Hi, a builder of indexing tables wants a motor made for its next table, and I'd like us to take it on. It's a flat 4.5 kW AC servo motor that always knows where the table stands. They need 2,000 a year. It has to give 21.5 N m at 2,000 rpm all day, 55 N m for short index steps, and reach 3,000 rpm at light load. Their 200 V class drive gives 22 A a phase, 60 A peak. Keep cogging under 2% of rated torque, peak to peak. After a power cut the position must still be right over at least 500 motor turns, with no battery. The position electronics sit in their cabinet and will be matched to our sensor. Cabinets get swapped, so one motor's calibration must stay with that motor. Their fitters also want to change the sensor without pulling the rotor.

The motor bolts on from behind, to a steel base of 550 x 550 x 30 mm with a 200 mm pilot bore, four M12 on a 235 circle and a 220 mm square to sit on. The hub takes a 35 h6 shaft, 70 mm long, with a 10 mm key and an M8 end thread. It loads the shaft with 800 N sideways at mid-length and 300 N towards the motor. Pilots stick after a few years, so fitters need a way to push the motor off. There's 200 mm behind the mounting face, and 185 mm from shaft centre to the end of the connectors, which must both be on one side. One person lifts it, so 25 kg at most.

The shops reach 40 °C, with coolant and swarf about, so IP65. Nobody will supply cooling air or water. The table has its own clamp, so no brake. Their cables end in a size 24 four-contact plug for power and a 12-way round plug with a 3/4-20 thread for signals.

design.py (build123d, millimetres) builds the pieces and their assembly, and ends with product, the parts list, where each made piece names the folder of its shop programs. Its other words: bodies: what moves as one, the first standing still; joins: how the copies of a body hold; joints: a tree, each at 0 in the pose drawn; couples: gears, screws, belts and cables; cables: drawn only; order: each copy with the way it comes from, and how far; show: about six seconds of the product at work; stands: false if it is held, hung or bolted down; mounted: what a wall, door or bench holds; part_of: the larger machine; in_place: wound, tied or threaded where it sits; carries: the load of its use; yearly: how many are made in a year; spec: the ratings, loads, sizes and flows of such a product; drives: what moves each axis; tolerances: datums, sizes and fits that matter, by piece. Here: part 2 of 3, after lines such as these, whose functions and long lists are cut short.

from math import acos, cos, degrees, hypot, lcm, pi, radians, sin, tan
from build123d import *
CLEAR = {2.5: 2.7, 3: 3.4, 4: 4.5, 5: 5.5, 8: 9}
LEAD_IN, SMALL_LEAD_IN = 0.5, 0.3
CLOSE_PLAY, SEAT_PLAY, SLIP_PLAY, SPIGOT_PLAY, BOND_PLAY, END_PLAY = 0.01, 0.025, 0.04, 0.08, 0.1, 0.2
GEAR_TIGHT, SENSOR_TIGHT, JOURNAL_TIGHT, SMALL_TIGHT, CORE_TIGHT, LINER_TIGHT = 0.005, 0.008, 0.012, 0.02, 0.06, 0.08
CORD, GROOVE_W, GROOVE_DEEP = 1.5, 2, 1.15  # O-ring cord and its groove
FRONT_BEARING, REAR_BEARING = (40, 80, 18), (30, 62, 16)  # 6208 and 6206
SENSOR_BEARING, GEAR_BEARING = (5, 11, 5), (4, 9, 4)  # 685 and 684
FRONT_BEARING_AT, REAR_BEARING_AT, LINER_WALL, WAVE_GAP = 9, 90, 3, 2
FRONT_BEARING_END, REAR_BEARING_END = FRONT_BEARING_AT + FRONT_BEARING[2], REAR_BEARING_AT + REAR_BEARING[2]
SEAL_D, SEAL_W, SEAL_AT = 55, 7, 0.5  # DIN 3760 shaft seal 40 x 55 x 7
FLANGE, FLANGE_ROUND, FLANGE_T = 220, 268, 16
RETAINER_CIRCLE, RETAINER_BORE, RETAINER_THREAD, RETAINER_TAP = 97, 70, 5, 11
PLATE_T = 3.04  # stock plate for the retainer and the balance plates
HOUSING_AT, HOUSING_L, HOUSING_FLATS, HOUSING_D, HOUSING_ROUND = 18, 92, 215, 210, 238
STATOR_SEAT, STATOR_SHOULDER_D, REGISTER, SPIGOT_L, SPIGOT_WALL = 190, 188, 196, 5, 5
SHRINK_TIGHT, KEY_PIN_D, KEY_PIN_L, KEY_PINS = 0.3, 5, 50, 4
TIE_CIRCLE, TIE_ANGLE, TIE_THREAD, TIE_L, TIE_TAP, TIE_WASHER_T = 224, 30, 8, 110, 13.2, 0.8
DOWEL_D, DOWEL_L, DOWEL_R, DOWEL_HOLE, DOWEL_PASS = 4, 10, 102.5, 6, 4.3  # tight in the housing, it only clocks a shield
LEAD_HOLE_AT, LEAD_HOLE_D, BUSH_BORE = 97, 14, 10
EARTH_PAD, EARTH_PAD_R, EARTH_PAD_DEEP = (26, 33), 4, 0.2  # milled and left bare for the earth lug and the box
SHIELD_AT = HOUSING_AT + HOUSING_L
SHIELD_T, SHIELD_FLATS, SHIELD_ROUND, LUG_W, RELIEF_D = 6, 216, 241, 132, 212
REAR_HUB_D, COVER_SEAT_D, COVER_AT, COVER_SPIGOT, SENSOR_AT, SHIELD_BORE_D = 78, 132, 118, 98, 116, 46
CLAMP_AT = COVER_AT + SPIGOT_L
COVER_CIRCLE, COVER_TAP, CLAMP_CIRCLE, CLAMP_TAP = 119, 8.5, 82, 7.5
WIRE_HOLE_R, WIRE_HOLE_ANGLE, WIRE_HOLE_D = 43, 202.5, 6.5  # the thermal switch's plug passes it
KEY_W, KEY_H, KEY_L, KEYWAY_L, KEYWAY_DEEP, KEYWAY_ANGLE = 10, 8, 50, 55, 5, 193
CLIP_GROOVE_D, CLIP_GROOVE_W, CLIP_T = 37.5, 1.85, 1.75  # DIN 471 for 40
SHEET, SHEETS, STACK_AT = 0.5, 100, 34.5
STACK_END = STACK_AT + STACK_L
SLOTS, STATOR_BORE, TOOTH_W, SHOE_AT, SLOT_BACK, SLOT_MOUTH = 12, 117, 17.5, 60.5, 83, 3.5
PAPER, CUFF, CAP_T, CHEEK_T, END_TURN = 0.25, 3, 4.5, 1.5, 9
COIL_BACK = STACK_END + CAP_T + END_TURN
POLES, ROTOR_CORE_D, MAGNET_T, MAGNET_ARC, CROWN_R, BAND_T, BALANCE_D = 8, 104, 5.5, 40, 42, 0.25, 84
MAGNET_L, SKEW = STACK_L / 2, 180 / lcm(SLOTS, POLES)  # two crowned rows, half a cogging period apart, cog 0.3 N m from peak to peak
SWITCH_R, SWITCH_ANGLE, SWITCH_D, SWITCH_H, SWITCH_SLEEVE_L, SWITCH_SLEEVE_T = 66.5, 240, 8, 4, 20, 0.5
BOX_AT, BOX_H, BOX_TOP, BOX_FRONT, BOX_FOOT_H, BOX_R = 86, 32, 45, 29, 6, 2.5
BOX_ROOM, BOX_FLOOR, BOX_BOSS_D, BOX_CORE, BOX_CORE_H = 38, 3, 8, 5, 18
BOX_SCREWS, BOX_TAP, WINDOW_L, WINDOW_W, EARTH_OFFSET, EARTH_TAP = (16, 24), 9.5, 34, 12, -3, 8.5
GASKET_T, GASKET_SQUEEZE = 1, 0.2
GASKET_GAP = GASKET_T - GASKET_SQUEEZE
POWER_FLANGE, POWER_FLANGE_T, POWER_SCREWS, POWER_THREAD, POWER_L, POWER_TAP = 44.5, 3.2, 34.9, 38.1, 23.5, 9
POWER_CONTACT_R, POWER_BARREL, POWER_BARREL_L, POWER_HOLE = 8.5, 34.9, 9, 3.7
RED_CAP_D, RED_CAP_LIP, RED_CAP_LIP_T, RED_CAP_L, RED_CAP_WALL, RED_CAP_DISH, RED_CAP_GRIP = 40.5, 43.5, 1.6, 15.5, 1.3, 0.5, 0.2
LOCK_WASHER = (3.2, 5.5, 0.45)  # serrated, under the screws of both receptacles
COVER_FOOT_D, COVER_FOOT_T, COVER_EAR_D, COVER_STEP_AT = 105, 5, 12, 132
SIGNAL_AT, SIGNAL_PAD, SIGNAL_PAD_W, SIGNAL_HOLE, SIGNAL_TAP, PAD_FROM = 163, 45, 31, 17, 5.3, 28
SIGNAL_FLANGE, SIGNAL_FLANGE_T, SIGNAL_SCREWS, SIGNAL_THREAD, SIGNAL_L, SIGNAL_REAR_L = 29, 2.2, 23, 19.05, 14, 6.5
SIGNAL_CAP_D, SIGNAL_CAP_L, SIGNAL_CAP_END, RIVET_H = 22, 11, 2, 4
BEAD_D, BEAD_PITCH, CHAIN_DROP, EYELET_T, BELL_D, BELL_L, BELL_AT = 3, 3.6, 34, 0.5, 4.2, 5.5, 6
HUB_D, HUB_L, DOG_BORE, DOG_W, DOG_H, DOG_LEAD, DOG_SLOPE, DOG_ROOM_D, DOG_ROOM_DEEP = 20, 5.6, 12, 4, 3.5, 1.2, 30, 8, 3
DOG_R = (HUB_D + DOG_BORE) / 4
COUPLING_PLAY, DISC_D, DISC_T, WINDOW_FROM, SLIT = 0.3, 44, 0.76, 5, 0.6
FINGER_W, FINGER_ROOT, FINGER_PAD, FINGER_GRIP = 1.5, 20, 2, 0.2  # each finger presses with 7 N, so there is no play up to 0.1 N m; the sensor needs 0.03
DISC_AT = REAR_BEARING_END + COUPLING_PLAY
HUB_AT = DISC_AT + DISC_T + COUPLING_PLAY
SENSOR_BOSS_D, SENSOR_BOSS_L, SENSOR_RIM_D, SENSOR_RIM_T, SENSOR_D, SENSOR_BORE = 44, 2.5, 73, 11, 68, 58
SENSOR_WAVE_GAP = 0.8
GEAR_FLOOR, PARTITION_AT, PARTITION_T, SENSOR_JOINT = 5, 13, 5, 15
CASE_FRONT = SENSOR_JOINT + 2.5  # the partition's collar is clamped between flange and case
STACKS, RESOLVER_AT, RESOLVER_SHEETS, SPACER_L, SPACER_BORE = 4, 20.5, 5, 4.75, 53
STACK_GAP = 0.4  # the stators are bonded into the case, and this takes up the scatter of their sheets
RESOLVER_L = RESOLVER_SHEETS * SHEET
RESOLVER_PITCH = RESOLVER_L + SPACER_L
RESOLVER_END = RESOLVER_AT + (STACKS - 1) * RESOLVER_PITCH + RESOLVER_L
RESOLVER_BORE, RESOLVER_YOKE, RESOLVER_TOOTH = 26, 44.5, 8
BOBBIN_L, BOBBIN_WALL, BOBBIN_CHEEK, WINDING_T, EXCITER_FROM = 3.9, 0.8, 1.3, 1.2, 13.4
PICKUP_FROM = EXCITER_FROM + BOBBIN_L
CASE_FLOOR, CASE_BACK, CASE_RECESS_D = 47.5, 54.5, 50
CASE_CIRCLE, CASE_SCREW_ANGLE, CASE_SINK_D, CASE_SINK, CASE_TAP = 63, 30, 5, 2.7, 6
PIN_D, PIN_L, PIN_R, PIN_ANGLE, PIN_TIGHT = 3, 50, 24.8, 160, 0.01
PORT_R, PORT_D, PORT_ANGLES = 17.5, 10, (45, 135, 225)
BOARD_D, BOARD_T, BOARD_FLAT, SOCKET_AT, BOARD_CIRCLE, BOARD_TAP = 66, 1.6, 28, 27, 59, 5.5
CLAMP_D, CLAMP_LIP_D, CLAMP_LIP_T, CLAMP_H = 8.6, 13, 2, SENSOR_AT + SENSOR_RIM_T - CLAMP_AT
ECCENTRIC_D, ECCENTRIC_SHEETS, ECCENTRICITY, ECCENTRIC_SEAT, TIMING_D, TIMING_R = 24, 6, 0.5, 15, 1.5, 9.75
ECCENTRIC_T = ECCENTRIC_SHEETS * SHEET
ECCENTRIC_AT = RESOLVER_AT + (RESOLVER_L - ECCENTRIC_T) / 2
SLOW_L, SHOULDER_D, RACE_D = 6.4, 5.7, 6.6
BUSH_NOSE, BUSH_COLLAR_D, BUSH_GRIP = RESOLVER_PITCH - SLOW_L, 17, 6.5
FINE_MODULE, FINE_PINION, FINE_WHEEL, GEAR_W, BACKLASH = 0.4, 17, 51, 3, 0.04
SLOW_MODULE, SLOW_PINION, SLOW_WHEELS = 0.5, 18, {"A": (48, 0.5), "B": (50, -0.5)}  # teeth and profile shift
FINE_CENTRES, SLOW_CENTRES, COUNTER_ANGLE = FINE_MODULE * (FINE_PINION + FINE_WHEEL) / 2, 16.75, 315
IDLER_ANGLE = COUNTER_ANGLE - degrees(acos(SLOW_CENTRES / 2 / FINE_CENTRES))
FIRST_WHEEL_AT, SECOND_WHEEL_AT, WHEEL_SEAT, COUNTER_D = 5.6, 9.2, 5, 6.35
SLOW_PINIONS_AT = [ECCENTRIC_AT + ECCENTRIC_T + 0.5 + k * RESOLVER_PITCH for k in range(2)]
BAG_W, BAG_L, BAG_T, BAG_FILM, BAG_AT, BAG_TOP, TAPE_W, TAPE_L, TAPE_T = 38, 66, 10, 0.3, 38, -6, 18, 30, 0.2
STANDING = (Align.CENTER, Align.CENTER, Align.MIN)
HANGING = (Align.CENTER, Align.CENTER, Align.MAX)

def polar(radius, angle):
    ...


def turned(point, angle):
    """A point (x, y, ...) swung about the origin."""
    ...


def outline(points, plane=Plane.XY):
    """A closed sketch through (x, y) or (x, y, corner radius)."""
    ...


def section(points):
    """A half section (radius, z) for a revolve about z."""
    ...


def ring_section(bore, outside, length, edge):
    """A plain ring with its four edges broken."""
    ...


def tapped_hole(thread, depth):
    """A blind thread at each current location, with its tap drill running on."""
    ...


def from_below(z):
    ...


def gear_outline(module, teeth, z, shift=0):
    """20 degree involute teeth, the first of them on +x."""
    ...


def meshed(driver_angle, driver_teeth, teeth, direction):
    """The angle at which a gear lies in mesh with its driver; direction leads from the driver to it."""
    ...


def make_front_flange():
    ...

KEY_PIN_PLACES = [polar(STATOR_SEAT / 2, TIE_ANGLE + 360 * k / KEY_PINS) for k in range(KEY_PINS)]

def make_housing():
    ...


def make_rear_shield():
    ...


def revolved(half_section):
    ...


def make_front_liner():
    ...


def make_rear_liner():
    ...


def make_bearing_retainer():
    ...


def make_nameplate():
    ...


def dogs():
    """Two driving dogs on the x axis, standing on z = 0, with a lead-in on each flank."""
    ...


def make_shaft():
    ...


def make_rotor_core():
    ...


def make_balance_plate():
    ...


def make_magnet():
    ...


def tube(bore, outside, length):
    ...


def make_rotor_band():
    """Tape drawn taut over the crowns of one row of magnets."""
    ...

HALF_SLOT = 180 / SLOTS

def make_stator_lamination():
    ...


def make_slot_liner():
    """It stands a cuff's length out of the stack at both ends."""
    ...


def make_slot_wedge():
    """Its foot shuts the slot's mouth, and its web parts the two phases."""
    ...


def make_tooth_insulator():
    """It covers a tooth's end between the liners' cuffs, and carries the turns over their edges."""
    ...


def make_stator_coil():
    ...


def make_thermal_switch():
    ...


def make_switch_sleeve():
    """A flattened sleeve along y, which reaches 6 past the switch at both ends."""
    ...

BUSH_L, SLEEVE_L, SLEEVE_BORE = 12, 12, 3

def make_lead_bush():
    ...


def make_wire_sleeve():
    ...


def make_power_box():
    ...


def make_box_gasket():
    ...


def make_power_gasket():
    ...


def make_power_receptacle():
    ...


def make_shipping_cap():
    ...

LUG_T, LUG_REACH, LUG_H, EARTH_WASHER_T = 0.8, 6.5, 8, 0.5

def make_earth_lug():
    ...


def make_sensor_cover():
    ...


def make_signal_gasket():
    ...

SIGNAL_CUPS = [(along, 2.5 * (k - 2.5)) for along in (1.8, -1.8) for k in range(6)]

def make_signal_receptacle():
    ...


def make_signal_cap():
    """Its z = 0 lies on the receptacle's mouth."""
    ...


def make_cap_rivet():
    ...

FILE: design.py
def make_bead_chain():
    """It hangs from the cap's rivet and comes back to the lower front screw of the receptacle, with a bell connector at each end."""
    rivet = Vector(0, 0, SIGNAL_L + SIGNAL_CAP_END + (RIVET_H + EYELET_T) / 2)
    screw = Vector(-SIGNAL_SCREWS / 2, -SIGNAL_SCREWS / 2, SIGNAL_FLANGE_T + EYELET_T / 2)
    low = [Vector(eye.X, -CHAIN_DROP, eye.Z) for eye in (rivet, screw)]
    with BuildLine() as hang:
        Line(rivet - (0, 2.2, 0), low[0])
        TangentArc(low[0], low[1], tangent=(0, -1, 0))
        Line(low[1], screw - (0, 2.2, 0))
    path = hang.wire()
    first = BELL_AT + BELL_L / 2 - 0.4
    beads = round((path.length - 2 * first) / BEAD_PITCH)
    bell = revolved([(0, -BELL_L / 2), (BELL_D / 2, -BELL_L / 2, 1.5), (BELL_D / 2, BELL_L / 2, 1.5), (0, BELL_L / 2)])
    with BuildPart() as part:
        with BuildSketch(Plane(path @ 0, z_dir=path % 0)):
            Circle(0.2)
        sweep(path=path)
        with Locations(*[Location(Plane(path @ u, z_dir=path % u)) for u in [(first + (path.length - 2 * first) * k / beads) / path.length for k in range(beads + 1)]]):
            Sphere(BEAD_D / 2)
        for eye in (rivet, screw):
            with Locations(eye - (0, 0, EYELET_T / 2)):
                add(tube(3.2, 5.8, EYELET_T))
            with Locations(Plane(eye - (0, BELL_AT, 0), z_dir=(0, 1, 0))):
                add(bell)
    return part.part


# ---------------------------------------------------------------- coupling and resolver

def disc_window():
    """The cut round the dog on +x: a rigid flank on one side, and on the other a finger whose pad presses the dog against it."""
    flank, relief, tip = DOG_W / 2, DOG_W / 2 + SLIT / 2, DOG_R - FINGER_PAD
    pad, back = flank - FINGER_GRIP, relief + FINGER_W
    return [(WINDOW_FROM, -flank), (FINGER_ROOT, -flank, 1), (FINGER_ROOT, relief, 1), (tip + FINGER_PAD + 1, relief), (tip + FINGER_PAD, pad), (tip + 0.5, pad), (tip, flank),
            (tip, back), (FINGER_ROOT, back, 0.25), (FINGER_ROOT, back + SLIT, 0.25), (WINDOW_FROM, back + SLIT, 0.8)]


def make_coupling_disc():
    with BuildPart() as part:
        with BuildSketch():
            Circle(DISC_D / 2)
            with PolarLocations(0, 4):
                add(outline(disc_window()), mode=Mode.SUBTRACT)
        extrude(amount=DISC_T)
    return part.part


COUPLING_HUB = [(SENSOR_BEARING[0] / 2, 0), (HUB_D / 2, 0), *ring_section(SENSOR_BEARING[0], HUB_D, HUB_L, SMALL_LEAD_IN)[4:]]


def make_coupling_hub():
    with BuildPart() as part:
        revolve(section(COUPLING_HUB), Axis.Z)
        with Locations(from_below(0)):
            add(dogs())
        with BuildSketch():  # room for the shaft's dogs
            with PolarLocations(DOG_R + DOG_ROOM_D / 2, 2, 90):
                SlotOverall(2 * DOG_ROOM_D, DOG_ROOM_D)
        extrude(amount=DOG_ROOM_DEEP, mode=Mode.SUBTRACT)
        with Locations(Plane((HUB_D / 2, 0, HUB_L / 2), z_dir=(1, 0, 0))):
            Hole(3 / 2, HUB_D / 2)
    return part.part


IDLER, COUNTER, PIN = polar(FINE_CENTRES, IDLER_ANGLE), polar(SLOW_CENTRES, COUNTER_ANGLE), polar(PIN_R, PIN_ANGLE)
SEAT_RELIEF = 1.5  # a bearing's shoulder leaves its inner ring free


def bearing_seat(bearing, play=SEAT_PLAY, gap=0):
    """A stepped hole at each current location: the outer ring's seat and its shoulder."""
    _, outside, width = bearing
    CounterBoreHole((outside - SEAT_RELIEF) / 2, (outside + play) / 2, width + gap, 12)
    Cone(outside / 2 - 0.1, outside / 2 + SMALL_LEAD_IN, SMALL_LEAD_IN + 0.1, align=HANGING, mode=Mode.SUBTRACT)


SENSOR_RIM_R = (SENSOR_RIM_D - SLIP_PLAY) / 2
SENSOR_FLANGE_OUTSIDE = [(SENSOR_BOSS_D / 2 - LEAD_IN, -SENSOR_BOSS_L), (SENSOR_BOSS_D / 2, LEAD_IN - SENSOR_BOSS_L), (SENSOR_BOSS_D / 2, 0), (SENSOR_RIM_R - LEAD_IN, 0),
                         (SENSOR_RIM_R, LEAD_IN), (SENSOR_RIM_R, SENSOR_RIM_T), (SENSOR_D / 2, SENSOR_RIM_T), (SENSOR_D / 2, SENSOR_JOINT)]
SENSOR_FLANGE_INSIDE = [(SENSOR_BORE / 2 + SMALL_LEAD_IN, SENSOR_JOINT), (SENSOR_BORE / 2, SENSOR_JOINT - SMALL_LEAD_IN), (SENSOR_BORE / 2, GEAR_FLOOR)]


def make_sensor_flange():
    with BuildPart() as part:
        revolve(section([(0, -SENSOR_BOSS_L), *SENSOR_FLANGE_OUTSIDE, *SENSOR_FLANGE_INSIDE, (0, GEAR_FLOOR)]), Axis.Z)
        with Locations((0, 0, GEAR_FLOOR)):
            bearing_seat(SENSOR_BEARING, CLOSE_PLAY, SENSOR_WAVE_GAP)  # this ring slides under its spring
            with Locations(IDLER, COUNTER):
                bearing_seat(GEAR_BEARING)
            with Locations(PIN):
                Hole((PIN_D - PIN_TIGHT) / 2)
        with Locations(*[Pos(*polar(CASE_CIRCLE / 2, CASE_SCREW_ANGLE + 120 * k)) * from_below(0) for k in range(3)]):
            CounterBoreHole(CLEAR[2.5] / 2, CASE_SINK_D / 2, CASE_SINK)
    return part.part


STACK_R, PARTITION_L, SHAFT_PASS, COUNTER_PASS, PIN_PASS = (SENSOR_BORE - SPIGOT_PLAY) / 2, RESOLVER_AT - STACK_GAP - PARTITION_AT, 9, 11, PIN_D + 0.1
COLLAR_FROM, COLLAR_TO = SENSOR_JOINT - PARTITION_AT, CASE_FRONT - PARTITION_AT
PARTITION_OUTSIDE = [(STACK_R - SMALL_LEAD_IN, 0), (STACK_R, SMALL_LEAD_IN), (STACK_R, COLLAR_FROM), (SENSOR_D / 2, COLLAR_FROM), (SENSOR_D / 2, COLLAR_TO), (STACK_R, COLLAR_TO),
                     (STACK_R, PARTITION_L - SMALL_LEAD_IN), (STACK_R - SMALL_LEAD_IN, PARTITION_L)]
PARTITION_INSIDE = [(SPACER_BORE / 2, PARTITION_L), (SPACER_BORE / 2, PARTITION_T), (SHAFT_PASS / 2, PARTITION_T), (SHAFT_PASS / 2, 0)]


def make_partition():
    with BuildPart() as part:
        revolve(section([*PARTITION_OUTSIDE, *PARTITION_INSIDE]), Axis.Z)
        with Locations(Pos(*IDLER) * from_below(0)):
            bearing_seat(GEAR_BEARING)
        with Locations(COUNTER):
            Hole(COUNTER_PASS / 2)
        with PolarLocations(CASE_CIRCLE / 2, 3, CASE_SCREW_ANGLE):
            Hole(CLEAR[2.5] / 2)
        with Locations(PIN):
            Hole(PIN_PASS / 2)
    return part.part


CASE_OUTSIDE = [(SENSOR_D / 2, CASE_FRONT), (SENSOR_D / 2, CASE_BACK - LEAD_IN), (SENSOR_D / 2 - LEAD_IN, CASE_BACK)]
CASE_RECESS = [(CASE_RECESS_D / 2, CASE_BACK), (CASE_RECESS_D / 2, CASE_BACK - 1)]
CASE_INSIDE = [(SENSOR_BORE / 2 + LEAD_IN, CASE_FRONT), (SENSOR_BORE / 2, CASE_FRONT + LEAD_IN), (SENSOR_BORE / 2, RESOLVER_END), (SPACER_BORE / 2, RESOLVER_END), (SPACER_BORE / 2, CASE_FLOOR)]


def make_sensor_case():
    with BuildPart() as part:
        revolve(section([*CASE_OUTSIDE, *CASE_RECESS, (0, CASE_BACK - 1), (0, CASE_FLOOR), *CASE_INSIDE[::-1]]), Axis.Z)
        with Locations(from_below(CASE_FLOOR)):
            bearing_seat(SENSOR_BEARING)
        with Locations(Pos(*COUNTER) * from_below(CASE_FLOOR)):
            bearing_seat(GEAR_BEARING)
        with Locations(PIN):
            Hole(PIN_PASS / 2)
        with Locations(*[polar(PORT_R, angle) for angle in PORT_ANGLES]):
            Hole(PORT_D / 2)
        with Locations(*[Pos(*polar(CASE_CIRCLE / 2, CASE_SCREW_ANGLE + 120 * k)) * from_below(CASE_FRONT) for k in range(3)]):
            tapped_hole(2.5, CASE_TAP)
        with Locations((0, 0, CASE_BACK)), PolarLocations(BOARD_CIRCLE / 2, 3):
            tapped_hole(2.5, BOARD_TAP)
    return part.part


STATOR_SPACER = ring_section(SPACER_BORE, 2 * STACK_R, SPACER_L, SMALL_LEAD_IN)


def make_stator_spacer():
    return revolved(STATOR_SPACER)


def make_resolver_lamination():
    with BuildPart() as part:
        with BuildSketch() as sheet:
            Circle(STACK_R)
            Circle(RESOLVER_YOKE / 2, mode=Mode.SUBTRACT)
            Rectangle(RESOLVER_YOKE + 2, RESOLVER_TOOTH)
            Rectangle(RESOLVER_TOOTH, RESOLVER_YOKE + 2)
            fillet([v for v in sheet.vertices() if abs(hypot(v.X, v.Y) - RESOLVER_YOKE / 2) < 0.01 and min(abs(v.X), abs(v.Y)) > 1], 0.5)
            Circle(RESOLVER_BORE / 2, mode=Mode.SUBTRACT)
            with Locations(PIN):
                Circle(PIN_PASS / 2, mode=Mode.SUBTRACT)
        extrude(amount=SHEET)
    return part.part


PACK_L = RESOLVER_END - RESOLVER_AT


def tooth_ring(length, start, stop, inner, outer):
    """A ring between two distances from a tooth of this length. The tooth lies along x, with its middle on the axis."""
    with BuildPart() as part:
        with BuildSketch(Plane.YZ.offset(start)):
            for distance, mode in ((outer, Mode.ADD), (inner, Mode.SUBTRACT)):
                across = RESOLVER_TOOTH + BOND_PLAY + 2 * distance, length + BOND_PLAY + 2 * distance
                if distance:
                    RectangleRounded(*across, distance, mode=mode)
                else:
                    Rectangle(*across, mode=mode)
        extrude(amount=stop - start)
    return part.part


def bobbin(length):
    """It is wound on a spindle, then pushed onto its tooth from the bore."""
    with BuildPart() as part:
        add(tooth_ring(length, 0, BOBBIN_L, 0, BOBBIN_WALL + BOBBIN_CHEEK))
        add(tooth_ring(length, BOBBIN_WALL, BOBBIN_L - BOBBIN_WALL, BOBBIN_WALL, 2 * BOBBIN_CHEEK), mode=Mode.SUBTRACT)
    return part.part


def bobbin_winding(length):
    return tooth_ring(length, BOBBIN_WALL, BOBBIN_L - BOBBIN_WALL, BOBBIN_WALL, BOBBIN_WALL + WINDING_T)


def make_exciter_bobbin():
    return bobbin(RESOLVER_L)


def make_pickup_bobbin():
    return bobbin(PACK_L)


def make_exciter_coil():
    return bobbin_winding(RESOLVER_L)


def make_pickup_coil():
    return bobbin_winding(PACK_L)


def stepped(steps, end):
    """A small shaft's outside from (diameter, where it begins), with both ends chamfered."""
    points = [(d / 2, z) for (d, start), stop in zip(steps, [*(s for _, s in steps[1:]), end]) for z in (start, stop)]
    (r0, z0), (r1, z1), e = points[0], points[-1], SMALL_LEAD_IN
    return [(r0 - e, z0), (r0, z0 + e), *points[1:-1], (r1, z1 - e), (r1 - e, z1)]


def tip_diameter(module, teeth, shift=0):
    return module * (teeth + 2 + 2 * shift)


FINE_TIP, SLOW_TIP = tip_diameter(FINE_MODULE, FINE_PINION), tip_diameter(SLOW_MODULE, SLOW_PINION)
SLOW_BEARING_AT = ECCENTRIC_AT + SLOW_L - SENSOR_BEARING[2]
INPUT_TEETH, IDLER_TEETH = (FIRST_WHEEL_AT - 0.1, SECOND_WHEEL_AT - 0.3), (FIRST_WHEEL_AT + GEAR_W, PARTITION_AT - 0.5)
COUNTER_TEETH = [(at, at + GEAR_W) for at in SLOW_PINIONS_AT]
SENSOR_JOURNAL, GEAR_JOURNAL = SENSOR_BEARING[0] + SENSOR_TIGHT, GEAR_BEARING[0] + GEAR_TIGHT  # ground to m5 and k5
HUB_FIT, WHEEL_FIT = SENSOR_BEARING[0] - CLOSE_PLAY, WHEEL_SEAT + SMALL_TIGHT  # ground
SENSOR_SHAFT = stepped([(HUB_FIT, HUB_AT - SENSOR_AT), (SENSOR_JOURNAL, GEAR_FLOOR - SENSOR_BEARING[2]), (SHOULDER_D, GEAR_FLOOR), (FINE_TIP, INPUT_TEETH[0]), (SHOULDER_D, INPUT_TEETH[1]),
                        (SENSOR_JOURNAL, SLOW_BEARING_AT)], CASE_FLOOR + SENSOR_BEARING[2])
IDLER_SHAFT = stepped([(GEAR_JOURNAL, GEAR_FLOOR - GEAR_BEARING[2]), (WHEEL_FIT, GEAR_FLOOR), (FINE_TIP, IDLER_TEETH[0]), (WHEEL_SEAT, IDLER_TEETH[1]),
                       (GEAR_JOURNAL, PARTITION_AT - END_PLAY)], PARTITION_AT + GEAR_BEARING[2])
COUNTERSHAFT = stepped([(GEAR_JOURNAL, GEAR_FLOOR - GEAR_BEARING[2]), (WHEEL_FIT, GEAR_FLOOR), (COUNTER_D, SECOND_WHEEL_AT + GEAR_W),
                        (SLOW_TIP, COUNTER_TEETH[0][0]), (COUNTER_D, COUNTER_TEETH[0][1]), (SLOW_TIP, COUNTER_TEETH[1][0]), (WHEEL_SEAT, COUNTER_TEETH[1][1]),
                        (GEAR_JOURNAL, CASE_FLOOR - END_PLAY)], CASE_FLOOR + GEAR_BEARING[2])
FLAT_DEEP = 0.5


def toothed(half_section, module, teeth, bands, shift=0):
    """A turned blank with teeth cut along each band (from, to)."""
    with BuildPart() as part:
        revolve(section(half_section), Axis.Z)
        for start, stop in bands:
            with Locations((0, 0, start)):
                Cylinder(module * teeth, stop - start, align=STANDING, mode=Mode.SUBTRACT)
            extrude(gear_outline(module, teeth, start, shift), amount=stop - start, dir=(0, 0, 1))
    return part.part


def solid_section(outside):
    return [(0, outside[0][1]), *outside, (0, outside[-1][1])]


def make_sensor_shaft():
    with BuildPart() as part:
        add(toothed(solid_section(SENSOR_SHAFT), FINE_MODULE, FINE_PINION, [INPUT_TEETH]))
        with Locations((SENSOR_BEARING[0] - FLAT_DEEP, 0, HUB_AT - SENSOR_AT)):  # flat for the set screw
            Box(SENSOR_BEARING[0], SENSOR_BEARING[0], HUB_L, align=STANDING, mode=Mode.SUBTRACT)
    return part.part


def make_idler_pinion():
    return toothed(solid_section(IDLER_SHAFT), FINE_MODULE, FINE_PINION, [IDLER_TEETH])


def make_countershaft():
    return toothed(solid_section(COUNTERSHAFT), SLOW_MODULE, SLOW_PINION, COUNTER_TEETH)


def make_gear_wheel():
    with BuildPart() as part:
        extrude(gear_outline(FINE_MODULE, FINE_WHEEL, 0), amount=GEAR_W, dir=(0, 0, 1))
        with Locations((0, 0, GEAR_W)):
            CounterSinkHole(WHEEL_SEAT / 2, WHEEL_SEAT / 2 + SMALL_LEAD_IN, counter_sink_angle=90)
    return part.part


ECCENTRIC_SEAT_R = (ECCENTRIC_SEAT - SLIP_PLAY) / 2  # bonded: a press fit would pinch the bearing inside


def slow_wheel(teeth, shift):
    """A wheel that runs on its own bearing, with a seat for an eccentric rotor."""
    with BuildPart() as part:
        Cylinder(ECCENTRIC_SEAT_R, ECCENTRIC_T, align=STANDING)
        chamfer(part.edges().sort_by(Axis.Z)[0], SMALL_LEAD_IN)
        extrude(gear_outline(SLOW_MODULE, teeth, ECCENTRIC_T, shift), amount=SLOW_L - ECCENTRIC_T, dir=(0, 0, 1))
        with Locations((0, 0, SLOW_L)):
            bearing_seat(SENSOR_BEARING)
    return part.part


def make_slow_wheel_a():
    return slow_wheel(*SLOW_WHEELS["A"])


def make_slow_wheel_b():
    return slow_wheel(*SLOW_WHEELS["B"])


def make_eccentric_rotor():
    """One sheet of a rotor. A pin through the timing hole lines the sheets up for bonding; turned over on it, they face the other way."""
    with BuildPart() as part:
        with BuildSketch():
            with Locations((-ECCENTRICITY, 0)):
                Circle(ECCENTRIC_D / 2)
            Circle(ECCENTRIC_SEAT / 2, mode=Mode.SUBTRACT)
            with Locations((0, TIMING_R)):
                Circle(TIMING_D / 2, mode=Mode.SUBTRACT)
        extrude(amount=SHEET)
    return part.part


# The bush carries both fast rotors, and passes the preload from the slow wheels' inner rings to the rear bearing
BUSH_AT = ECCENTRIC_AT + 2 * RESOLVER_PITCH
BUSH_BORE_D, BUSH_END, BUSH_SEAT_END = SENSOR_BEARING[0] - CLOSE_PLAY, CASE_FLOOR - BUSH_AT, RESOLVER_PITCH + ECCENTRIC_T
ROTOR_BUSH = [(RACE_D / 2, -BUSH_NOSE), (RACE_D / 2, 0), (ECCENTRIC_SEAT_R - SMALL_LEAD_IN, 0), (ECCENTRIC_SEAT_R, SMALL_LEAD_IN), (ECCENTRIC_SEAT_R, ECCENTRIC_T),
              (BUSH_COLLAR_D / 2, ECCENTRIC_T), (BUSH_COLLAR_D / 2, RESOLVER_PITCH), (ECCENTRIC_SEAT_R, RESOLVER_PITCH), (ECCENTRIC_SEAT_R, BUSH_SEAT_END - SMALL_LEAD_IN),
              (ECCENTRIC_SEAT_R - SMALL_LEAD_IN, BUSH_SEAT_END), (RACE_D / 2, BUSH_SEAT_END), (RACE_D / 2, BUSH_END)]
SHIM_BORE, SHIM_D, SHIM_L = SENSOR_BEARING[0] + 0.1, RACE_D + 0.2, RESOLVER_PITCH - SENSOR_BEARING[2]


def make_rotor_bush():
    step = BUSH_END - BUSH_GRIP
    return revolved([(SHIM_BORE / 2, -BUSH_NOSE), *ROTOR_BUSH, (BUSH_BORE_D / 2, BUSH_END), (BUSH_BORE_D / 2, step), (SHIM_BORE / 2, step)])


def make_bearing_shim():
    return tube(SHIM_BORE, SHIM_D, SHIM_L)


SENSOR_CLAMP = [(CLAMP_D / 2 - SMALL_LEAD_IN, 0.1), (CLAMP_D / 2, 0.1 + SMALL_LEAD_IN), (CLAMP_D / 2, CLAMP_H), (CLAMP_LIP_D / 2, CLAMP_H),
                (CLAMP_LIP_D / 2, CLAMP_H + CLAMP_LIP_T)]  # its foot stands 0.1 short, so that the lip bears first


def make_sensor_clamp():
    return revolved([(CLEAR[4] / 2, SENSOR_CLAMP[0][1]), *SENSOR_CLAMP, (CLEAR[4] / 2, SENSOR_CLAMP[-1][1])])


# Solder pads over the case's ports: (port angle, radius, offset across)
EXCITER_PADS = {angle: [(angle, 16, 2.5 * (k - 1.5)) for k in range(STACKS)] for angle in PORT_ANGLES[::2]}
PICKUP_PADS = {0: [(45, 19, -3.75), (45, 19, -1.25)], 90: [(135, 19, -3.75), (135, 19, -1.25)],
               180: [(135, 19, 3.75), (135, 19, 1.25)], 270: [(225, 19, 3.75), (225, 19, 1.25)]}


def pad_place(pad):
    angle, radius, across = pad
    return turned((radius, across), angle)


def make_wiring_board():
    with BuildPart() as part:
        with BuildSketch():
            Circle(BOARD_D / 2)
            with Locations((-BOARD_FLAT - BOARD_D / 2, 0)):
                Rectangle(BOARD_D, BOARD_D, mode=Mode.SUBTRACT)
            with PolarLocations(BOARD_CIRCLE / 2, 3):
                Circle(CLEAR[2.5] / 2, mode=Mode.SUBTRACT)
        extrude(amount=BOARD_T)
    return part.part


SOCKET_L, SOCKET_H, PLUG_L, PLUG_H, PLUG_IN, PLUG_PITCH = 4.1, 4.2, 5.7, 3, 3, 1.25  # JST GH
SIGNAL_WAYS, SWITCH_WAYS, SWITCH_SOCKET_Y = len(SIGNAL_CUPS), 2, -13.5


def plug_width(ways):
    return (ways + 1) * PLUG_PITCH


def make_calibration_memory():
    with BuildPart() as part:
        Box(4, 4, 1.5, align=STANDING)
    return part.part


def board_socket(ways):
    """Its mouth is at x = 0 and faces -x."""
    with BuildPart() as part:
        with Locations((SOCKET_L / 2, 0)):
            Box(SOCKET_L, plug_width(ways) + 2, SOCKET_H, align=STANDING)
        with Locations((PLUG_IN / 2, 0, SOCKET_H / 2)):
            Box(PLUG_IN, plug_width(ways) - SMALL_TIGHT, PLUG_H, mode=Mode.SUBTRACT)
    return part.part


def board_plug(ways):
    with BuildPart() as part:
        with Locations((PLUG_IN - PLUG_L / 2, 0, SOCKET_H / 2)):
            Box(PLUG_L, plug_width(ways), PLUG_H)
    return part.part


# ---------------------------------------------------------------- standard parts

def bearing_rings(bore, outside, width):
    """Inner and outer ring, with the seals on the outer one."""
    split, edge, ball = bore + 0.32 * (outside - bore), min(1, width / 16), 0.06 * (outside - bore)
    lip, land, middle = split / 2 + 0.15, outside / 2 - 0.12 * (outside - bore), width / 2

    def raceway(r):
        return [(r, middle - 2 * ball), (r - ball, middle - ball), (r - ball, middle + ball), (r, middle + 2 * ball)]

    inner = revolved([(bore / 2 + edge, 0), (split / 2, 0), *raceway(split / 2), (split / 2, width), (bore / 2 + edge, width), (bore / 2, width - edge), (bore / 2, edge)])
    outer = revolved([(lip, edge / 2), (land, edge / 2), (land, 0), (outside / 2 - edge, 0), (outside / 2, edge), (outside / 2, width - edge), (outside / 2 - edge, width),
                      (land, width), (land, width - edge / 2), (lip, width - edge / 2), *raceway(lip)[::-1]])
    return inner, outer


def make_lip_seal():
    lip, rim = FRONT_BEARING[0] / 2 - 0.15, SEAL_D / 2 + 0.1
    return revolved([(lip + 0.8, 0.5), (rim - 4, 0.5), (rim - 4, 2), (rim - 1.5, 2), (rim - 1.5, 0), (rim, 0), (rim, SEAL_W - LEAD_IN), (rim - LEAD_IN, SEAL_W), (rim - 1.8, SEAL_W),
                     (rim - 1.8, 3.3), (lip + 2.6, 3.3), (lip + 2.6, 5.8), (lip + 0.9, 5.8), (lip, 4.6), (lip + 0.8, 3)])


def make_circlip():
    with BuildPart() as part:
        with BuildSketch():
            with Locations((-0.9, 0)):
                Circle(CLIP_GROOVE_D / 2 + 3.5)
            with Locations((CLIP_GROOVE_D / 2 + 2.6, 0)):
                RectangleRounded(6.4, 15, 2.5)
            Circle(CLIP_GROOVE_D / 2, mode=Mode.SUBTRACT)
            with Locations((CLIP_GROOVE_D / 2, 0)):
                Rectangle(20, 3, mode=Mode.SUBTRACT)
            with Locations((CLIP_GROOVE_D / 2 + 3, 0)), GridLocations(0, 9, 1, 2):
                Circle(1.25, mode=Mode.SUBTRACT)
        extrude(amount=CLIP_T)
    return part.part


def wave_washer(bore, outside, strip, waves, gap, squeeze):
    """It is drawn this squeeze into both faces that it presses on."""
    swing = (gap + 2 * squeeze - strip) / 2
    edges = [Edge.make_spline([(*polar(d / 2, a), swing * (1 + cos(radians(waves * a))) - squeeze) for a in range(0, 360, 10)], periodic=True) for d in (bore, outside)]
    with BuildPart() as part:
        add(Solid.extrude(Face.make_surface_from_curves(*edges), (0, 0, strip)))
    return part.part


def make_wave_washer():
    """Four waves that press with 160 N."""
    return wave_washer(REAR_BEARING[1] - 9, REAR_BEARING[1] - 0.8, 0.6, 4, WAVE_GAP, 0.1)


def make_sensor_wave_washer():
    """Three waves that press with 9 N."""
    return wave_washer(SENSOR_BEARING[1] - 2, SENSOR_BEARING[1] - 0.2, 0.15, 3, SENSOR_WAVE_GAP, 0.05)


def o_ring(register):
    """The O-ring of a spigot that enters this bore, stretched 0.7 into its groove."""
    with BuildPart() as part:
        Torus(register / 2 - GROOVE_DEEP + CORD / 2, CORD / 2)
    return part.part


def screw_blank(thread, length, head_d, head_h, crown):
    tip = 0.12 * thread
    return revolved([(0, -length), (thread / 2 - tip, -length), (thread / 2, tip - length), (thread / 2, 0), (head_d / 2, 0), (head_d / 2, head_h, crown), (0, head_h)])


SOCKET_HEADS = {2.5: (4.5, 2), 4: (7, 3), 8: (13, 6)}  # ISO 4762: head and key
PAN_HEADS = {2.5: (5, 2.1), 3: (5.6, 2.4), 4: (8, 3.1)}  # ISO 7045: across and high


def with_hex_socket(blank, key, top, depth):
    with BuildPart() as part:
        add(blank)
        with BuildSketch(Plane.XY.offset(top)):
            RegularPolygon(key / 2, 6, major_radius=False)
        extrude(amount=-depth, mode=Mode.SUBTRACT)
    return part.part


def cap_screw(thread, length):
    head, key = SOCKET_HEADS[thread]
    return with_hex_socket(screw_blank(thread, length, head, thread, 0.1 * thread), key, thread, 0.55 * thread)


def make_button_screw():
    return with_hex_socket(screw_blank(RETAINER_THREAD, 12, 9.5, 2.75, 2.4), 3, 2.75, 1.7)


def make_set_screw():
    return with_hex_socket(revolved([(0, -8), (1.15, -8), (1.5, -7.65), (1.5, 0), (0, 0)]), 1.5, 0, 2)


def pan_screw(thread, length):
    head, high = PAN_HEADS[thread]
    with BuildPart() as part:
        add(screw_blank(thread, length, head, high, 0.55 * high))
        with Locations((0, 0, high)), PolarLocations(0, 2, 0, 180):
            Box(thread, 0.2 * thread, 0.6 * high, align=HANGING, mode=Mode.SUBTRACT)
    return part.part


def dowel(diameter, length):
    edge = diameter / 10
    return revolved([(0, 0), (diameter / 2 - edge, 0), (diameter / 2, edge), (diameter / 2, length - edge), (diameter / 2 - edge, length), (0, length)])


def make_stator_pin():
    """A slotted spring pin as fitted, with its slot on +x."""
    r = KEY_PIN_D / 2
    with BuildPart() as part:
        add(revolved(ring_section(KEY_PIN_D - 2, KEY_PIN_D, KEY_PIN_L, SMALL_LEAD_IN)))
        with Locations((r, 0)):
            Box(2 * r, 0.5, KEY_PIN_L, align=STANDING, mode=Mode.SUBTRACT)
    return part.part


def make_key():
    with BuildPart() as part:
        with BuildSketch():
            SlotOverall(KEY_L, KEY_W, rotation=90)
        extrude(amount=KEY_H)
    return part.part

def make_key_bag():
    """A folded pouch that lies on z = 0 and hangs down from y = 0."""
    with BuildPart() as part:
        for film, mode in ((0, Mode.ADD), (BAG_FILM, Mode.SUBTRACT)):
            for down, thick, wide in ((-film, BAG_T - 1, BAG_W - 4), (8, BAG_T, BAG_W), (BAG_L - 12, BAG_T, BAG_W), (BAG_L - 3 * film, 4, BAG_W + 2)):
                with BuildSketch(Plane.XZ.offset(down)):
                    with Locations((0, thick / 2)):
                        RectangleRounded(wide - 2 * film, thick - 2 * film, 0.45 * thick - film)
            loft(ruled=True, mode=mode)
    return part.part


def make_tape():
    """It runs down the housing's side and over the pouch's mouth."""
    t, top = TAPE_T, BAG_T - 1
    with BuildPart() as part:
        extrude(outline([(TAPE_L, 0), (0, 0), (0, top + t), (t, top + t), (t, t), (TAPE_L, t)], Plane.YZ), amount=TAPE_W / 2, both=True)
    return part.part


# ---------------------------------------------------------------- places

AXIS_Z = FLANGE / 2
MOTOR = Location(Plane((0, 0, AXIS_Z), x_dir=(0, 1, 0), z_dir=(1, 0, 0)))
FLIP = Rot(180, 0, 0)
EARTH_SEAT = HOUSING_FLATS / 2 - EARTH_PAD_DEEP
BOX_BASE = HOUSING_FLATS / 2 + GASKET_GAP
POWER_BASE, SIGNAL_BASE = BOX_BASE + BOX_H + GASKET_GAP, SIGNAL_PAD + GASKET_GAP


def axial(at, angle=0, centre=(0, 0)):
    """A place on or beside the shaft's axis."""
    return MOTOR * Pos(*centre, at) * Rot(0, 0, angle)


def sensor(at, angle=0, centre=(0, 0)):
    return axial(SENSOR_AT + at, angle, centre)


def around(at, circle, count, first):
    return [axial(at, 0, polar(circle / 2, first + 360 * k / count)) for k in range(count)]


def side(at, out, along=0, up=0):
    """A place on the side of the receptacles, with its z pointing outward."""
    return Location(Plane((at + along, -out, AXIS_Z + up), x_dir=(1, 0, 0), z_dir=(0, -1, 0)))


def corners(along, up):
    return [(a * along / 2, b * up / 2) for a, b in ((-1, -1), (1, -1), (1, 1), (-1, 1))]


IDLER_TURN = meshed(KEYWAY_ANGLE, FINE_PINION, FINE_WHEEL, IDLER_ANGLE)
COUNTER_TURN = meshed(IDLER_TURN, FINE_PINION, FINE_WHEEL, 2 * COUNTER_ANGLE - IDLER_ANGLE)
SLOW_TURN = {name: meshed(COUNTER_TURN, SLOW_PINION, teeth, COUNTER_ANGLE + 180) for name, (teeth, _) in SLOW_WHEELS.items()}
TEETH = [360 * k / SLOTS for k in range(SLOTS)]
SENSOR_BEARING_PLACES = [sensor(GEAR_FLOOR - SENSOR_BEARING[2]), sensor(SLOW_BEARING_AT), sensor(SLOW_BEARING_AT + RESOLVER_PITCH), sensor(CASE_FLOOR)]
GEAR_BEARING_PLACES = [sensor(at, 0, centre) for centre, rear in ((IDLER, PARTITION_AT), (COUNTER, CASE_FLOOR)) for at in (GEAR_FLOOR - GEAR_BEARING[2], rear)]
BOARD_TOP = CASE_BACK + BOARD_T
RESOLVER_MIDDLES = [RESOLVER_AT + RESOLVER_L / 2 + k * RESOLVER_PITCH for k in range(STACKS)]
MAGNET_ROWS = [axial(STACK_AT + row * MAGNET_L, KEYWAY_ANGLE + row * SKEW) for row in range(2)]
ROTOR_SHEET_PLACES = [sensor(ECCENTRIC_AT + k * RESOLVER_PITCH + i * SHEET, COUNTER_ANGLE) * (Location((0, 0, SHEET), (0, 180, 0)) if k == STACKS - 1 else Location())
                      for k in range(STACKS) for i in range(ECCENTRIC_SHEETS)]
EXCITER_PLACES = [sensor(at, 90 * i) * Pos(EXCITER_FROM, 0) for at in RESOLVER_MIDDLES for i in range(4)]
PICKUP_PLACES = [sensor(RESOLVER_AT + PACK_L / 2, 90 * i) * Pos(PICKUP_FROM, 0) for i in range(4)]
SWITCH_PLACE = axial(COIL_BACK, SWITCH_ANGLE) * Pos(SWITCH_R, 0)
SIGNAL_SEATS = [side(SIGNAL_AT, SIGNAL_BASE + SIGNAL_FLANGE_T + EYELET_T * (k == 0), *at) for k, at in enumerate(corners(SIGNAL_SCREWS, SIGNAL_SCREWS))]
POWER_SEATS = [side(BOX_AT, POWER_BASE + POWER_FLANGE_T, *at) for at in corners(POWER_SCREWS, POWER_SCREWS)]

if __name__ == "__main__":
    stator_sheet, resolver_sheet = make_stator_lamination(), make_resolver_lamination()
    slot_liner, wedge, insulator, stator_coil = make_slot_liner(), make_slot_wedge(), make_tooth_insulator(), make_stator_coil()
    magnet, band, stator_pin, frame_ring = make_magnet(), make_rotor_band(), make_stator_pin(), o_ring(REGISTER)
    balance_plate, gear_wheel, eccentric, spacer, clamp = make_balance_plate(), make_gear_wheel(), make_eccentric_rotor(), make_stator_spacer(), make_sensor_clamp()
    exciter_bobbin, pickup_bobbin, exciter, pickup = make_exciter_bobbin(), make_pickup_bobbin(), make_exciter_coil(), make_pickup_coil()
    front_inner, front_outer = bearing_rings(*FRONT_BEARING)
    rear_inner, rear_outer = bearing_rings(*REAR_BEARING)
    sensor_inner, sensor_outer = bearing_rings(*SENSOR_BEARING)
    gear_inner, gear_outer = bearing_rings(*GEAR_BEARING)
    tie_bolt, tie_washer, button_screw, frame_dowel = cap_screw(TIE_THREAD, TIE_L), tube(8.4, 13, TIE_WASHER_T), make_button_screw(), dowel(DOWEL_D, DOWEL_L)
    m4_screw, case_screw, board_screw = cap_screw(4, 12), cap_screw(2.5, 20), pan_screw(2.5, 6)
    power_screw, signal_screw, lock_washer = pan_screw(3, 12), pan_screw(3, 8), tube(*LOCK_WASHER)

    assembly = Compound(children=[
        axial(0) * make_front_flange(),  # Front flange-1
        axial(HOUSING_AT) * make_housing(),  # Housing-1
        axial(SHIELD_AT) * make_rear_shield(),  # Rear shield-1
        axial(FRONT_BEARING_AT) * make_front_liner(),  # Front liner-1
        axial(REAR_BEARING_AT) * make_rear_liner(),  # Rear liner-1
        axial(FRONT_BEARING_AT) * front_inner,  # Front bearing inner-1
        axial(FRONT_BEARING_AT) * front_outer,  # Front bearing outer-1
        axial(REAR_BEARING_AT) * rear_inner,  # Rear bearing inner-1
        axial(REAR_BEARING_AT) * rear_outer,  # Rear bearing outer-1
        axial(FRONT_BEARING_END) * make_bearing_retainer(),  # Bearing retainer-1
        *[place * button_screw for place in around(FRONT_BEARING_END + PLATE_T, RETAINER_CIRCLE, 4, 45)],  # Retainer screw
        axial(FRONT_BEARING_AT - CLIP_T) * make_circlip(),  # Circlip-1
        axial(SEAL_AT) * make_lip_seal(),  # Lip seal-1
        axial(REAR_BEARING_END) * make_wave_washer(),  # Wave washer-1
        axial(HOUSING_AT + SPIGOT_L / 2) * frame_ring,  # Front O-ring-1
        axial(SHIELD_AT - SPIGOT_L / 2) * frame_ring,  # Rear O-ring-1
        axial(COVER_AT + SPIGOT_L / 2) * o_ring(COVER_SPIGOT),  # Cover O-ring-1
        *[axial(at - DOWEL_L / 2, 0, (0, DOWEL_R)) * frame_dowel for at in (HOUSING_AT, SHIELD_AT)],  # Frame dowel
        *[place * tie_washer for place in around(SHIELD_AT + SHIELD_T, TIE_CIRCLE, 4, TIE_ANGLE)],  # Tie bolt washer
        *[place * tie_bolt for place in around(SHIELD_AT + SHIELD_T + TIE_WASHER_T, TIE_CIRCLE, 4, TIE_ANGLE)],  # Tie bolt
        Pos(HOUSING_AT + HOUSING_L / 2, 0, AXIS_Z + HOUSING_FLATS / 2) * make_nameplate(),  # Nameplate-1

        *[axial(STACK_AT + k * SHEET) * stator_sheet for k in range(SHEETS)],  # Stator lamination
        *[axial(STACK_AT, TIE_ANGLE + 360 * k / KEY_PINS, at) * stator_pin for k, at in enumerate(KEY_PIN_PLACES)],  # Stator pin
        *[axial(STACK_AT - CUFF, angle + HALF_SLOT) * slot_liner for angle in TEETH],  # Slot liner
        *[axial(STACK_AT - CUFF, angle + HALF_SLOT) * wedge for angle in TEETH],  # Slot wedge
        *[place * insulator for place in [*(axial(STACK_END, a) for a in TEETH), *(axial(STACK_AT, a) * FLIP for a in TEETH)]],  # Tooth insulator
        *[axial(STACK_AT, angle) * stator_coil for angle in TEETH],  # Stator coil
        SWITCH_PLACE * make_switch_sleeve(),  # Switch sleeve-1
        SWITCH_PLACE * Pos(0, 0, SWITCH_SLEEVE_T) * make_thermal_switch(),  # Thermal switch-1
        side(LEAD_HOLE_AT, HOUSING_FLATS / 2 - BUSH_L) * make_lead_bush(),  # Lead bush-1
        axial(CLAMP_AT + 1 - SLEEVE_L, 0, polar(WIRE_HOLE_R, WIRE_HOLE_ANGLE)) * make_wire_sleeve(),  # Wire sleeve-1

        axial(0, KEYWAY_ANGLE) * make_shaft(),  # Shaft-1
        *[place * balance_plate for place in (axial(STACK_AT) * FLIP, axial(STACK_END + PLATE_T) * FLIP)],  # Balance plate
        axial(STACK_AT) * make_rotor_core(),  # Rotor core-1
        *[row * Rot(0, 0, 360 * k / POLES) * magnet for row in MAGNET_ROWS for k in range(POLES)],  # Rotor magnet
        *[row * band for row in MAGNET_ROWS],  # Rotor band
        axial(DISC_AT, KEYWAY_ANGLE) * make_coupling_disc(),  # Coupling disc-1
        axial(HUB_AT, KEYWAY_ANGLE) * make_coupling_hub(),  # Coupling hub-1
        axial(HUB_AT + HUB_L / 2, KEYWAY_ANGLE) * Pos(HUB_D / 2, 0) * Rot(0, 90, 0) * make_set_screw(),  # Set screw-1

        sensor(0) * make_sensor_flange(),  # Sensor flange-1
        sensor(GEAR_FLOOR - SENSOR_BEARING[2] - SENSOR_WAVE_GAP) * make_sensor_wave_washer(),  # Sensor wave washer-1
        sensor(PARTITION_AT) * make_partition(),  # Partition-1
        sensor(0) * make_sensor_case(),  # Sensor case-1
        sensor(GEAR_FLOOR - 4, 0, PIN) * dowel(PIN_D, PIN_L),  # Sensor dowel-1
        *[place * FLIP * case_screw for place in around(SENSOR_AT + CASE_SINK, CASE_CIRCLE, 3, CASE_SCREW_ANGLE)],  # Case screw
        *[place * sensor_inner for place in SENSOR_BEARING_PLACES],  # Sensor bearing inner
        *[place * sensor_outer for place in SENSOR_BEARING_PLACES],  # Sensor bearing outer
        *[place * gear_inner for place in GEAR_BEARING_PLACES],  # Gear bearing inner
        *[place * gear_outer for place in GEAR_BEARING_PLACES],  # Gear bearing outer
        sensor(0, KEYWAY_ANGLE) * make_sensor_shaft(),  # Sensor shaft-1
        sensor(0, IDLER_TURN, IDLER) * make_idler_pinion(),  # Idler pinion-1
        sensor(0, COUNTER_TURN, COUNTER) * make_countershaft(),  # Countershaft-1
        sensor(FIRST_WHEEL_AT, IDLER_TURN, IDLER) * gear_wheel,  # Gear wheel-1
        sensor(SECOND_WHEEL_AT, COUNTER_TURN, COUNTER) * gear_wheel,  # Gear wheel-2
        sensor(ECCENTRIC_AT, SLOW_TURN["A"]) * make_slow_wheel_a(),  # Slow wheel A-1
        sensor(ECCENTRIC_AT + RESOLVER_PITCH, SLOW_TURN["B"]) * make_slow_wheel_b(),  # Slow wheel B-1
        sensor(ECCENTRIC_AT + SLOW_L) * make_bearing_shim(),  # Bearing shim-1
        sensor(BUSH_AT) * make_rotor_bush(),  # Rotor bush-1
        *[place * eccentric for place in ROTOR_SHEET_PLACES],  # Eccentric rotor
        *[sensor(RESOLVER_AT + k * RESOLVER_PITCH + i * SHEET) * resolver_sheet for k in range(STACKS) for i in range(RESOLVER_SHEETS)],  # Resolver lamination
        *[sensor(RESOLVER_AT + RESOLVER_L + k * RESOLVER_PITCH) * spacer for k in range(STACKS - 1)],  # Stator spacer
        *[place * exciter_bobbin for place in EXCITER_PLACES],  # Exciter bobbin
        *[place * exciter for place in EXCITER_PLACES],  # Exciter coil
        *[place * pickup_bobbin for place in PICKUP_PLACES],  # Pickup bobbin
        *[place * pickup for place in PICKUP_PLACES],  # Pickup coil
        sensor(CASE_BACK) * make_wiring_board(),  # Wiring board-1
        sensor(BOARD_TOP) * make_calibration_memory(),  # Calibration memory-1
        sensor(BOARD_TOP, 0, (-SOCKET_AT, 0)) * board_socket(SIGNAL_WAYS),  # Board socket-1
        sensor(BOARD_TOP, 0, (-SOCKET_AT, 0)) * board_plug(SIGNAL_WAYS),  # Board plug-1
        sensor(BOARD_TOP, 0, (-SOCKET_AT, SWITCH_SOCKET_Y)) * board_socket(SWITCH_WAYS),  # Switch socket-1
        sensor(BOARD_TOP, 0, (-SOCKET_AT, SWITCH_SOCKET_Y)) * board_plug(SWITCH_WAYS),  # Switch plug-1
        *[place * board_screw for place in around(SENSOR_AT + BOARD_TOP, BOARD_CIRCLE, 3, 0)],  # Board screw
        *[place * clamp for place in around(CLAMP_AT, CLAMP_CIRCLE, 3, 0)],  # Sensor clamp
        *[place * m4_screw for place in around(CLAMP_AT + CLAMP_H + CLAMP_LIP_T, CLAMP_CIRCLE, 3, 0)],  # Clamp screw

        axial(COVER_AT) * make_sensor_cover(),  # Sensor cover-1
        *[place * m4_screw for place in around(COVER_AT + COVER_FOOT_T, COVER_CIRCLE, 4, 45)],  # Cover screw
        side(SIGNAL_AT, SIGNAL_PAD - GASKET_SQUEEZE / 2) * make_signal_gasket(),  # Signal gasket-1
        side(SIGNAL_AT, SIGNAL_BASE) * make_signal_receptacle(),  # Signal receptacle-1
        side(SIGNAL_AT, SIGNAL_BASE + SIGNAL_L) * make_signal_cap(),  # Signal cap-1
        side(SIGNAL_AT, SIGNAL_BASE + SIGNAL_L + SIGNAL_CAP_END) * make_cap_rivet(),  # Cap rivet-1
        side(SIGNAL_AT, SIGNAL_BASE) * make_bead_chain(),  # Bead chain-1
        *[seat * lock_washer for seat in SIGNAL_SEATS],  # Signal washer
        *[seat * Pos(0, 0, LOCK_WASHER[2]) * signal_screw for seat in SIGNAL_SEATS],  # Signal screw

        side(BOX_AT, HOUSING_FLATS / 2 - GASKET_SQUEEZE / 2) * make_box_gasket(),  # Box gasket-1
        side(BOX_AT, BOX_BASE) * make_power_box(),  # Power box-1
        *[side(BOX_AT, BOX_BASE + BOX_FLOOR, *at) * m4_screw for at in corners(*BOX_SCREWS)],  # Box screw
        side(BOX_AT, EARTH_SEAT, EARTH_OFFSET) * make_earth_lug(),  # Earth lug-1
        side(BOX_AT, EARTH_SEAT + LUG_T, EARTH_OFFSET) * tube(4.3, 7, EARTH_WASHER_T),  # Earth washer-1
        side(BOX_AT, EARTH_SEAT + LUG_T + EARTH_WASHER_T, EARTH_OFFSET) * pan_screw(4, 8),  # Earth screw-1
        side(BOX_AT, BOX_BASE + BOX_H - GASKET_SQUEEZE / 2) * make_power_gasket(),  # Power gasket-1
        side(BOX_AT, POWER_BASE) * make_power_receptacle(),  # Power receptacle-1
        *[seat * lock_washer for seat in POWER_SEATS],  # Power washer
        *[seat * Pos(0, 0, LOCK_WASHER[2]) * power_screw for seat in POWER_SEATS],  # Power screw
        side(BOX_AT, POWER_BASE + POWER_L + RED_CAP_WALL + RED_CAP_DISH - RED_CAP_L) * make_shipping_cap(),  # Shipping cap-1

        side(BAG_AT, HOUSING_FLATS / 2, 0, BAG_TOP) * make_key_bag(),  # Key bag-1
        side(BAG_AT, HOUSING_FLATS / 2 + BAG_FILM, 0, BAG_TOP - KEY_L / 2 - 4) * make_key(),  # Key-1
        side(BAG_AT, HOUSING_FLATS / 2, 0, BAG_TOP) * make_tape(),  # Tape-1
    ])


# ---------------------------------------------------------------- wiring
# Supply: an external 200 V class drive gives 22 A a phase (60 A peak), and its converter gives 5 V pulses of 65 mA to the resolver.
# The mains fuse, the earth-fault trip and the stop circuit are in that drive. There is no brake and no fan.
# Motor: contacts U, V, W of the power receptacle (46 A each), AWG 12 PTFE leads, four coils a phase in parallel; each three neighbours have their own star point.
# Earth: the fourth contact, an AWG 12 lead and a ring lug on the housing's milled, bare pad. The box's bare land is screwed down on the same pad.
# That contact is bonded to its shell, and serrated washers bite through the paint of both receptacles.
# Resolver: three excitations and their return, sine and cosine, by the wiring board and its plug to eight contacts of the signal receptacle.
# Two more carry the cable's screen to the frame, and the line of the board's memory, which holds this motor's three zero offsets and its error table.
# Thermal switch: by its own plug and the board to the last two contacts. It trips the drive. Switch and wires are sleeved for reinforced insulation from the winding.
# Leads and links are laced to the end turns and varnished with them, which takes any pull off the coils.

LEAD_D, LINK_D, LOOM_D, SIGNAL_WIRE_D, FINE_WIRE_D = 2.9, 2.8, 3.6, 0.8, 0.3
PHASES = {"U": (150, 74, "red"), "V": (180, 70, "white"), "W": (210, 66, "black")}  # first coil, radius of its links, colour
LANDING_R, LINK_RISE = 78, 3
# The leads come with crimped contacts, and stand 33 or more out of the open box, where these click into the receptacle from behind.
# Each then lies in a curl of three diameters' radius or more: points (along, up, height over the panel), and the angle of its contact
CURLS = {"U": ([(8.3, 9.2, 10.4), (-3, 16.6, 12), (-14.6, 9.5, 10.9), (-14.8, -6, 10.7), (-5.5, -12.5, 9.5), (6.6, -6.9, 12)], 0),
         "V": ([(15, 1.8, 7.1), (16.1, 8, 14.6), (11.3, 14.7, 18.1), (2.3, 16.7, 16.8), (-4.6, 11.7, 13.9), (-7.8, 3.5, 16.6)], 180),
         "W": ([(8.3, 2.1, 7.8), (2.8, 10.1, 11.1), (-7.9, 11.6, 10.1), (-14.3, 3.2, 8.2), (-11.3, -5.8, 8.6), (-3.3, -9.6, 14.3)], 270),
         "earth": ([(-9.6, -4.4, 18.5), (-4.7, -13.5, 22.8), (5.9, -17, 21.5), (14.5, -11.1, 16.6), (13.9, -0.1, 12.2), (4.5, 7.3, 15.1)], 90)}
CURL_STEPS = 14
# The signal loom lies in a loop beside the sensor, so that the cover comes off far enough to unplug it
LOOM_R, LOOM_BEND, LOOM_FROM, LOOM_TURN = 36.2, 12, 150, 105


def cable(diameter, finish, *stations):
    """Stations are (place, direction), both in the frame of the round pieces."""
    return {"d": diameter, "finish": finish, "through": [["frame", [z, x, y + AXIS_Z], [dz, dx, dy]] for (x, y, z), (dx, dy, dz) in stations]}


def over_coils(radius, angle, rise, way, climb=0):
    return (*polar(radius, angle), COIL_BACK + rise), (*polar(1, angle + 90 * way), climb)


def coil_link(radius, start, stop, colour):
    """It rises from one coil's end turns and comes down on another's."""
    way = 1 if stop > start else -1
    along = [over_coils(radius, angle, LINK_RISE, way) for angle in range(start + 15 * way, stop, 15 * way)]
    return cable(LINK_D, f"{colour} plastic", over_coils(radius, start + 3 * way, 0.8, way, 0.3), *along, over_coils(radius, stop - 3 * way, 0.8, way, -0.3))


def curl(name, start):
    """Stations from a point, round the inside of the box, to the lead's contact."""
    between, contact = CURLS[name]
    in_box = [*between, (*polar(POWER_CONTACT_R, contact), POWER_BASE - POWER_BARREL_L - HOUSING_FLATS / 2)]
    points = [Vector(start), *[Vector(-HOUSING_FLATS / 2 - height, up, BOX_AT + along) for along, up, height in in_box]]
    chords = [(b - a).length for a, b in zip(points, points[1:])]
    path = Edge.make_spline(points, tangents=[(-1, 0, 0)] * 2, parameters=[sum(chords[:k]) for k in range(len(points))], scale=False)
    return [(tuple(path @ (k / CURL_STEPS)), tuple(path % (k / CURL_STEPS))) for k in range(CURL_STEPS + 1)]


def phase_lead(name):
    """From the first coil of its phase through the bush to its contact."""
    first_coil, _, colour = PHASES[name]
    up = (180 - first_coil) // 30
    lane = (up * 1.9, LEAD_HOLE_AT + (2.2 if up == 0 else -1.1))
    if up:
        start = [over_coils(LANDING_R, first_coil, 1, up, 0.3), ((*polar(LANDING_R + 3, 180 - 10 * up), COIL_BACK + 2.6), (*polar(1, 180 + 50 * up), -0.1))]
    else:
        start = [((-LANDING_R + 1, 0, COIL_BACK + 1.2), (-1, 0, 0.25)), ((-SLOT_BACK - 1, 0, COIL_BACK + 2.1), (-1, 0, 0))]
    return cable(LEAD_D, f"{colour} plastic", *start, ((-STATOR_SEAT / 2 - 1, *lane), (-1, 0, 0)), *curl(name, (2 - HOUSING_FLATS / 2, *lane)))


PLUG_BACK, PLUG_LEVEL = PLUG_IN - PLUG_L - SOCKET_AT, SENSOR_AT + BOARD_TOP + SOCKET_H / 2
LOOM_RETURN = PLUG_LEVEL - 2 * LOOM_BEND


def round_sensor(angle, at, way):
    return (*polar(LOOM_R, angle), at), (*polar(1, angle + 90 * way), 0)


def plug_tail(way):
    """One wire from the board's plug into the loom."""
    across = (way - (SIGNAL_WAYS - 1) / 2) * PLUG_PITCH
    return cable(SIGNAL_WIRE_D, "blue plastic", ((PLUG_BACK, across, PLUG_LEVEL), (-1, 0, 0)),
                 round_sensor(170 - degrees(across / LOOM_R), PLUG_LEVEL, -1), round_sensor(LOOM_FROM, PLUG_LEVEL, -1))


def loom():
    tip = (*polar(LOOM_R, LOOM_TURN - degrees(LOOM_BEND / LOOM_R)), PLUG_LEVEL - LOOM_BEND), (0, 0, -1)
    return cable(LOOM_D, "grey plastic", round_sensor(LOOM_FROM, PLUG_LEVEL, -1), round_sensor(LOOM_TURN, PLUG_LEVEL, -1), tip,
                 round_sensor(LOOM_TURN, LOOM_RETURN, 1), round_sensor(LOOM_FROM, LOOM_RETURN, 1))
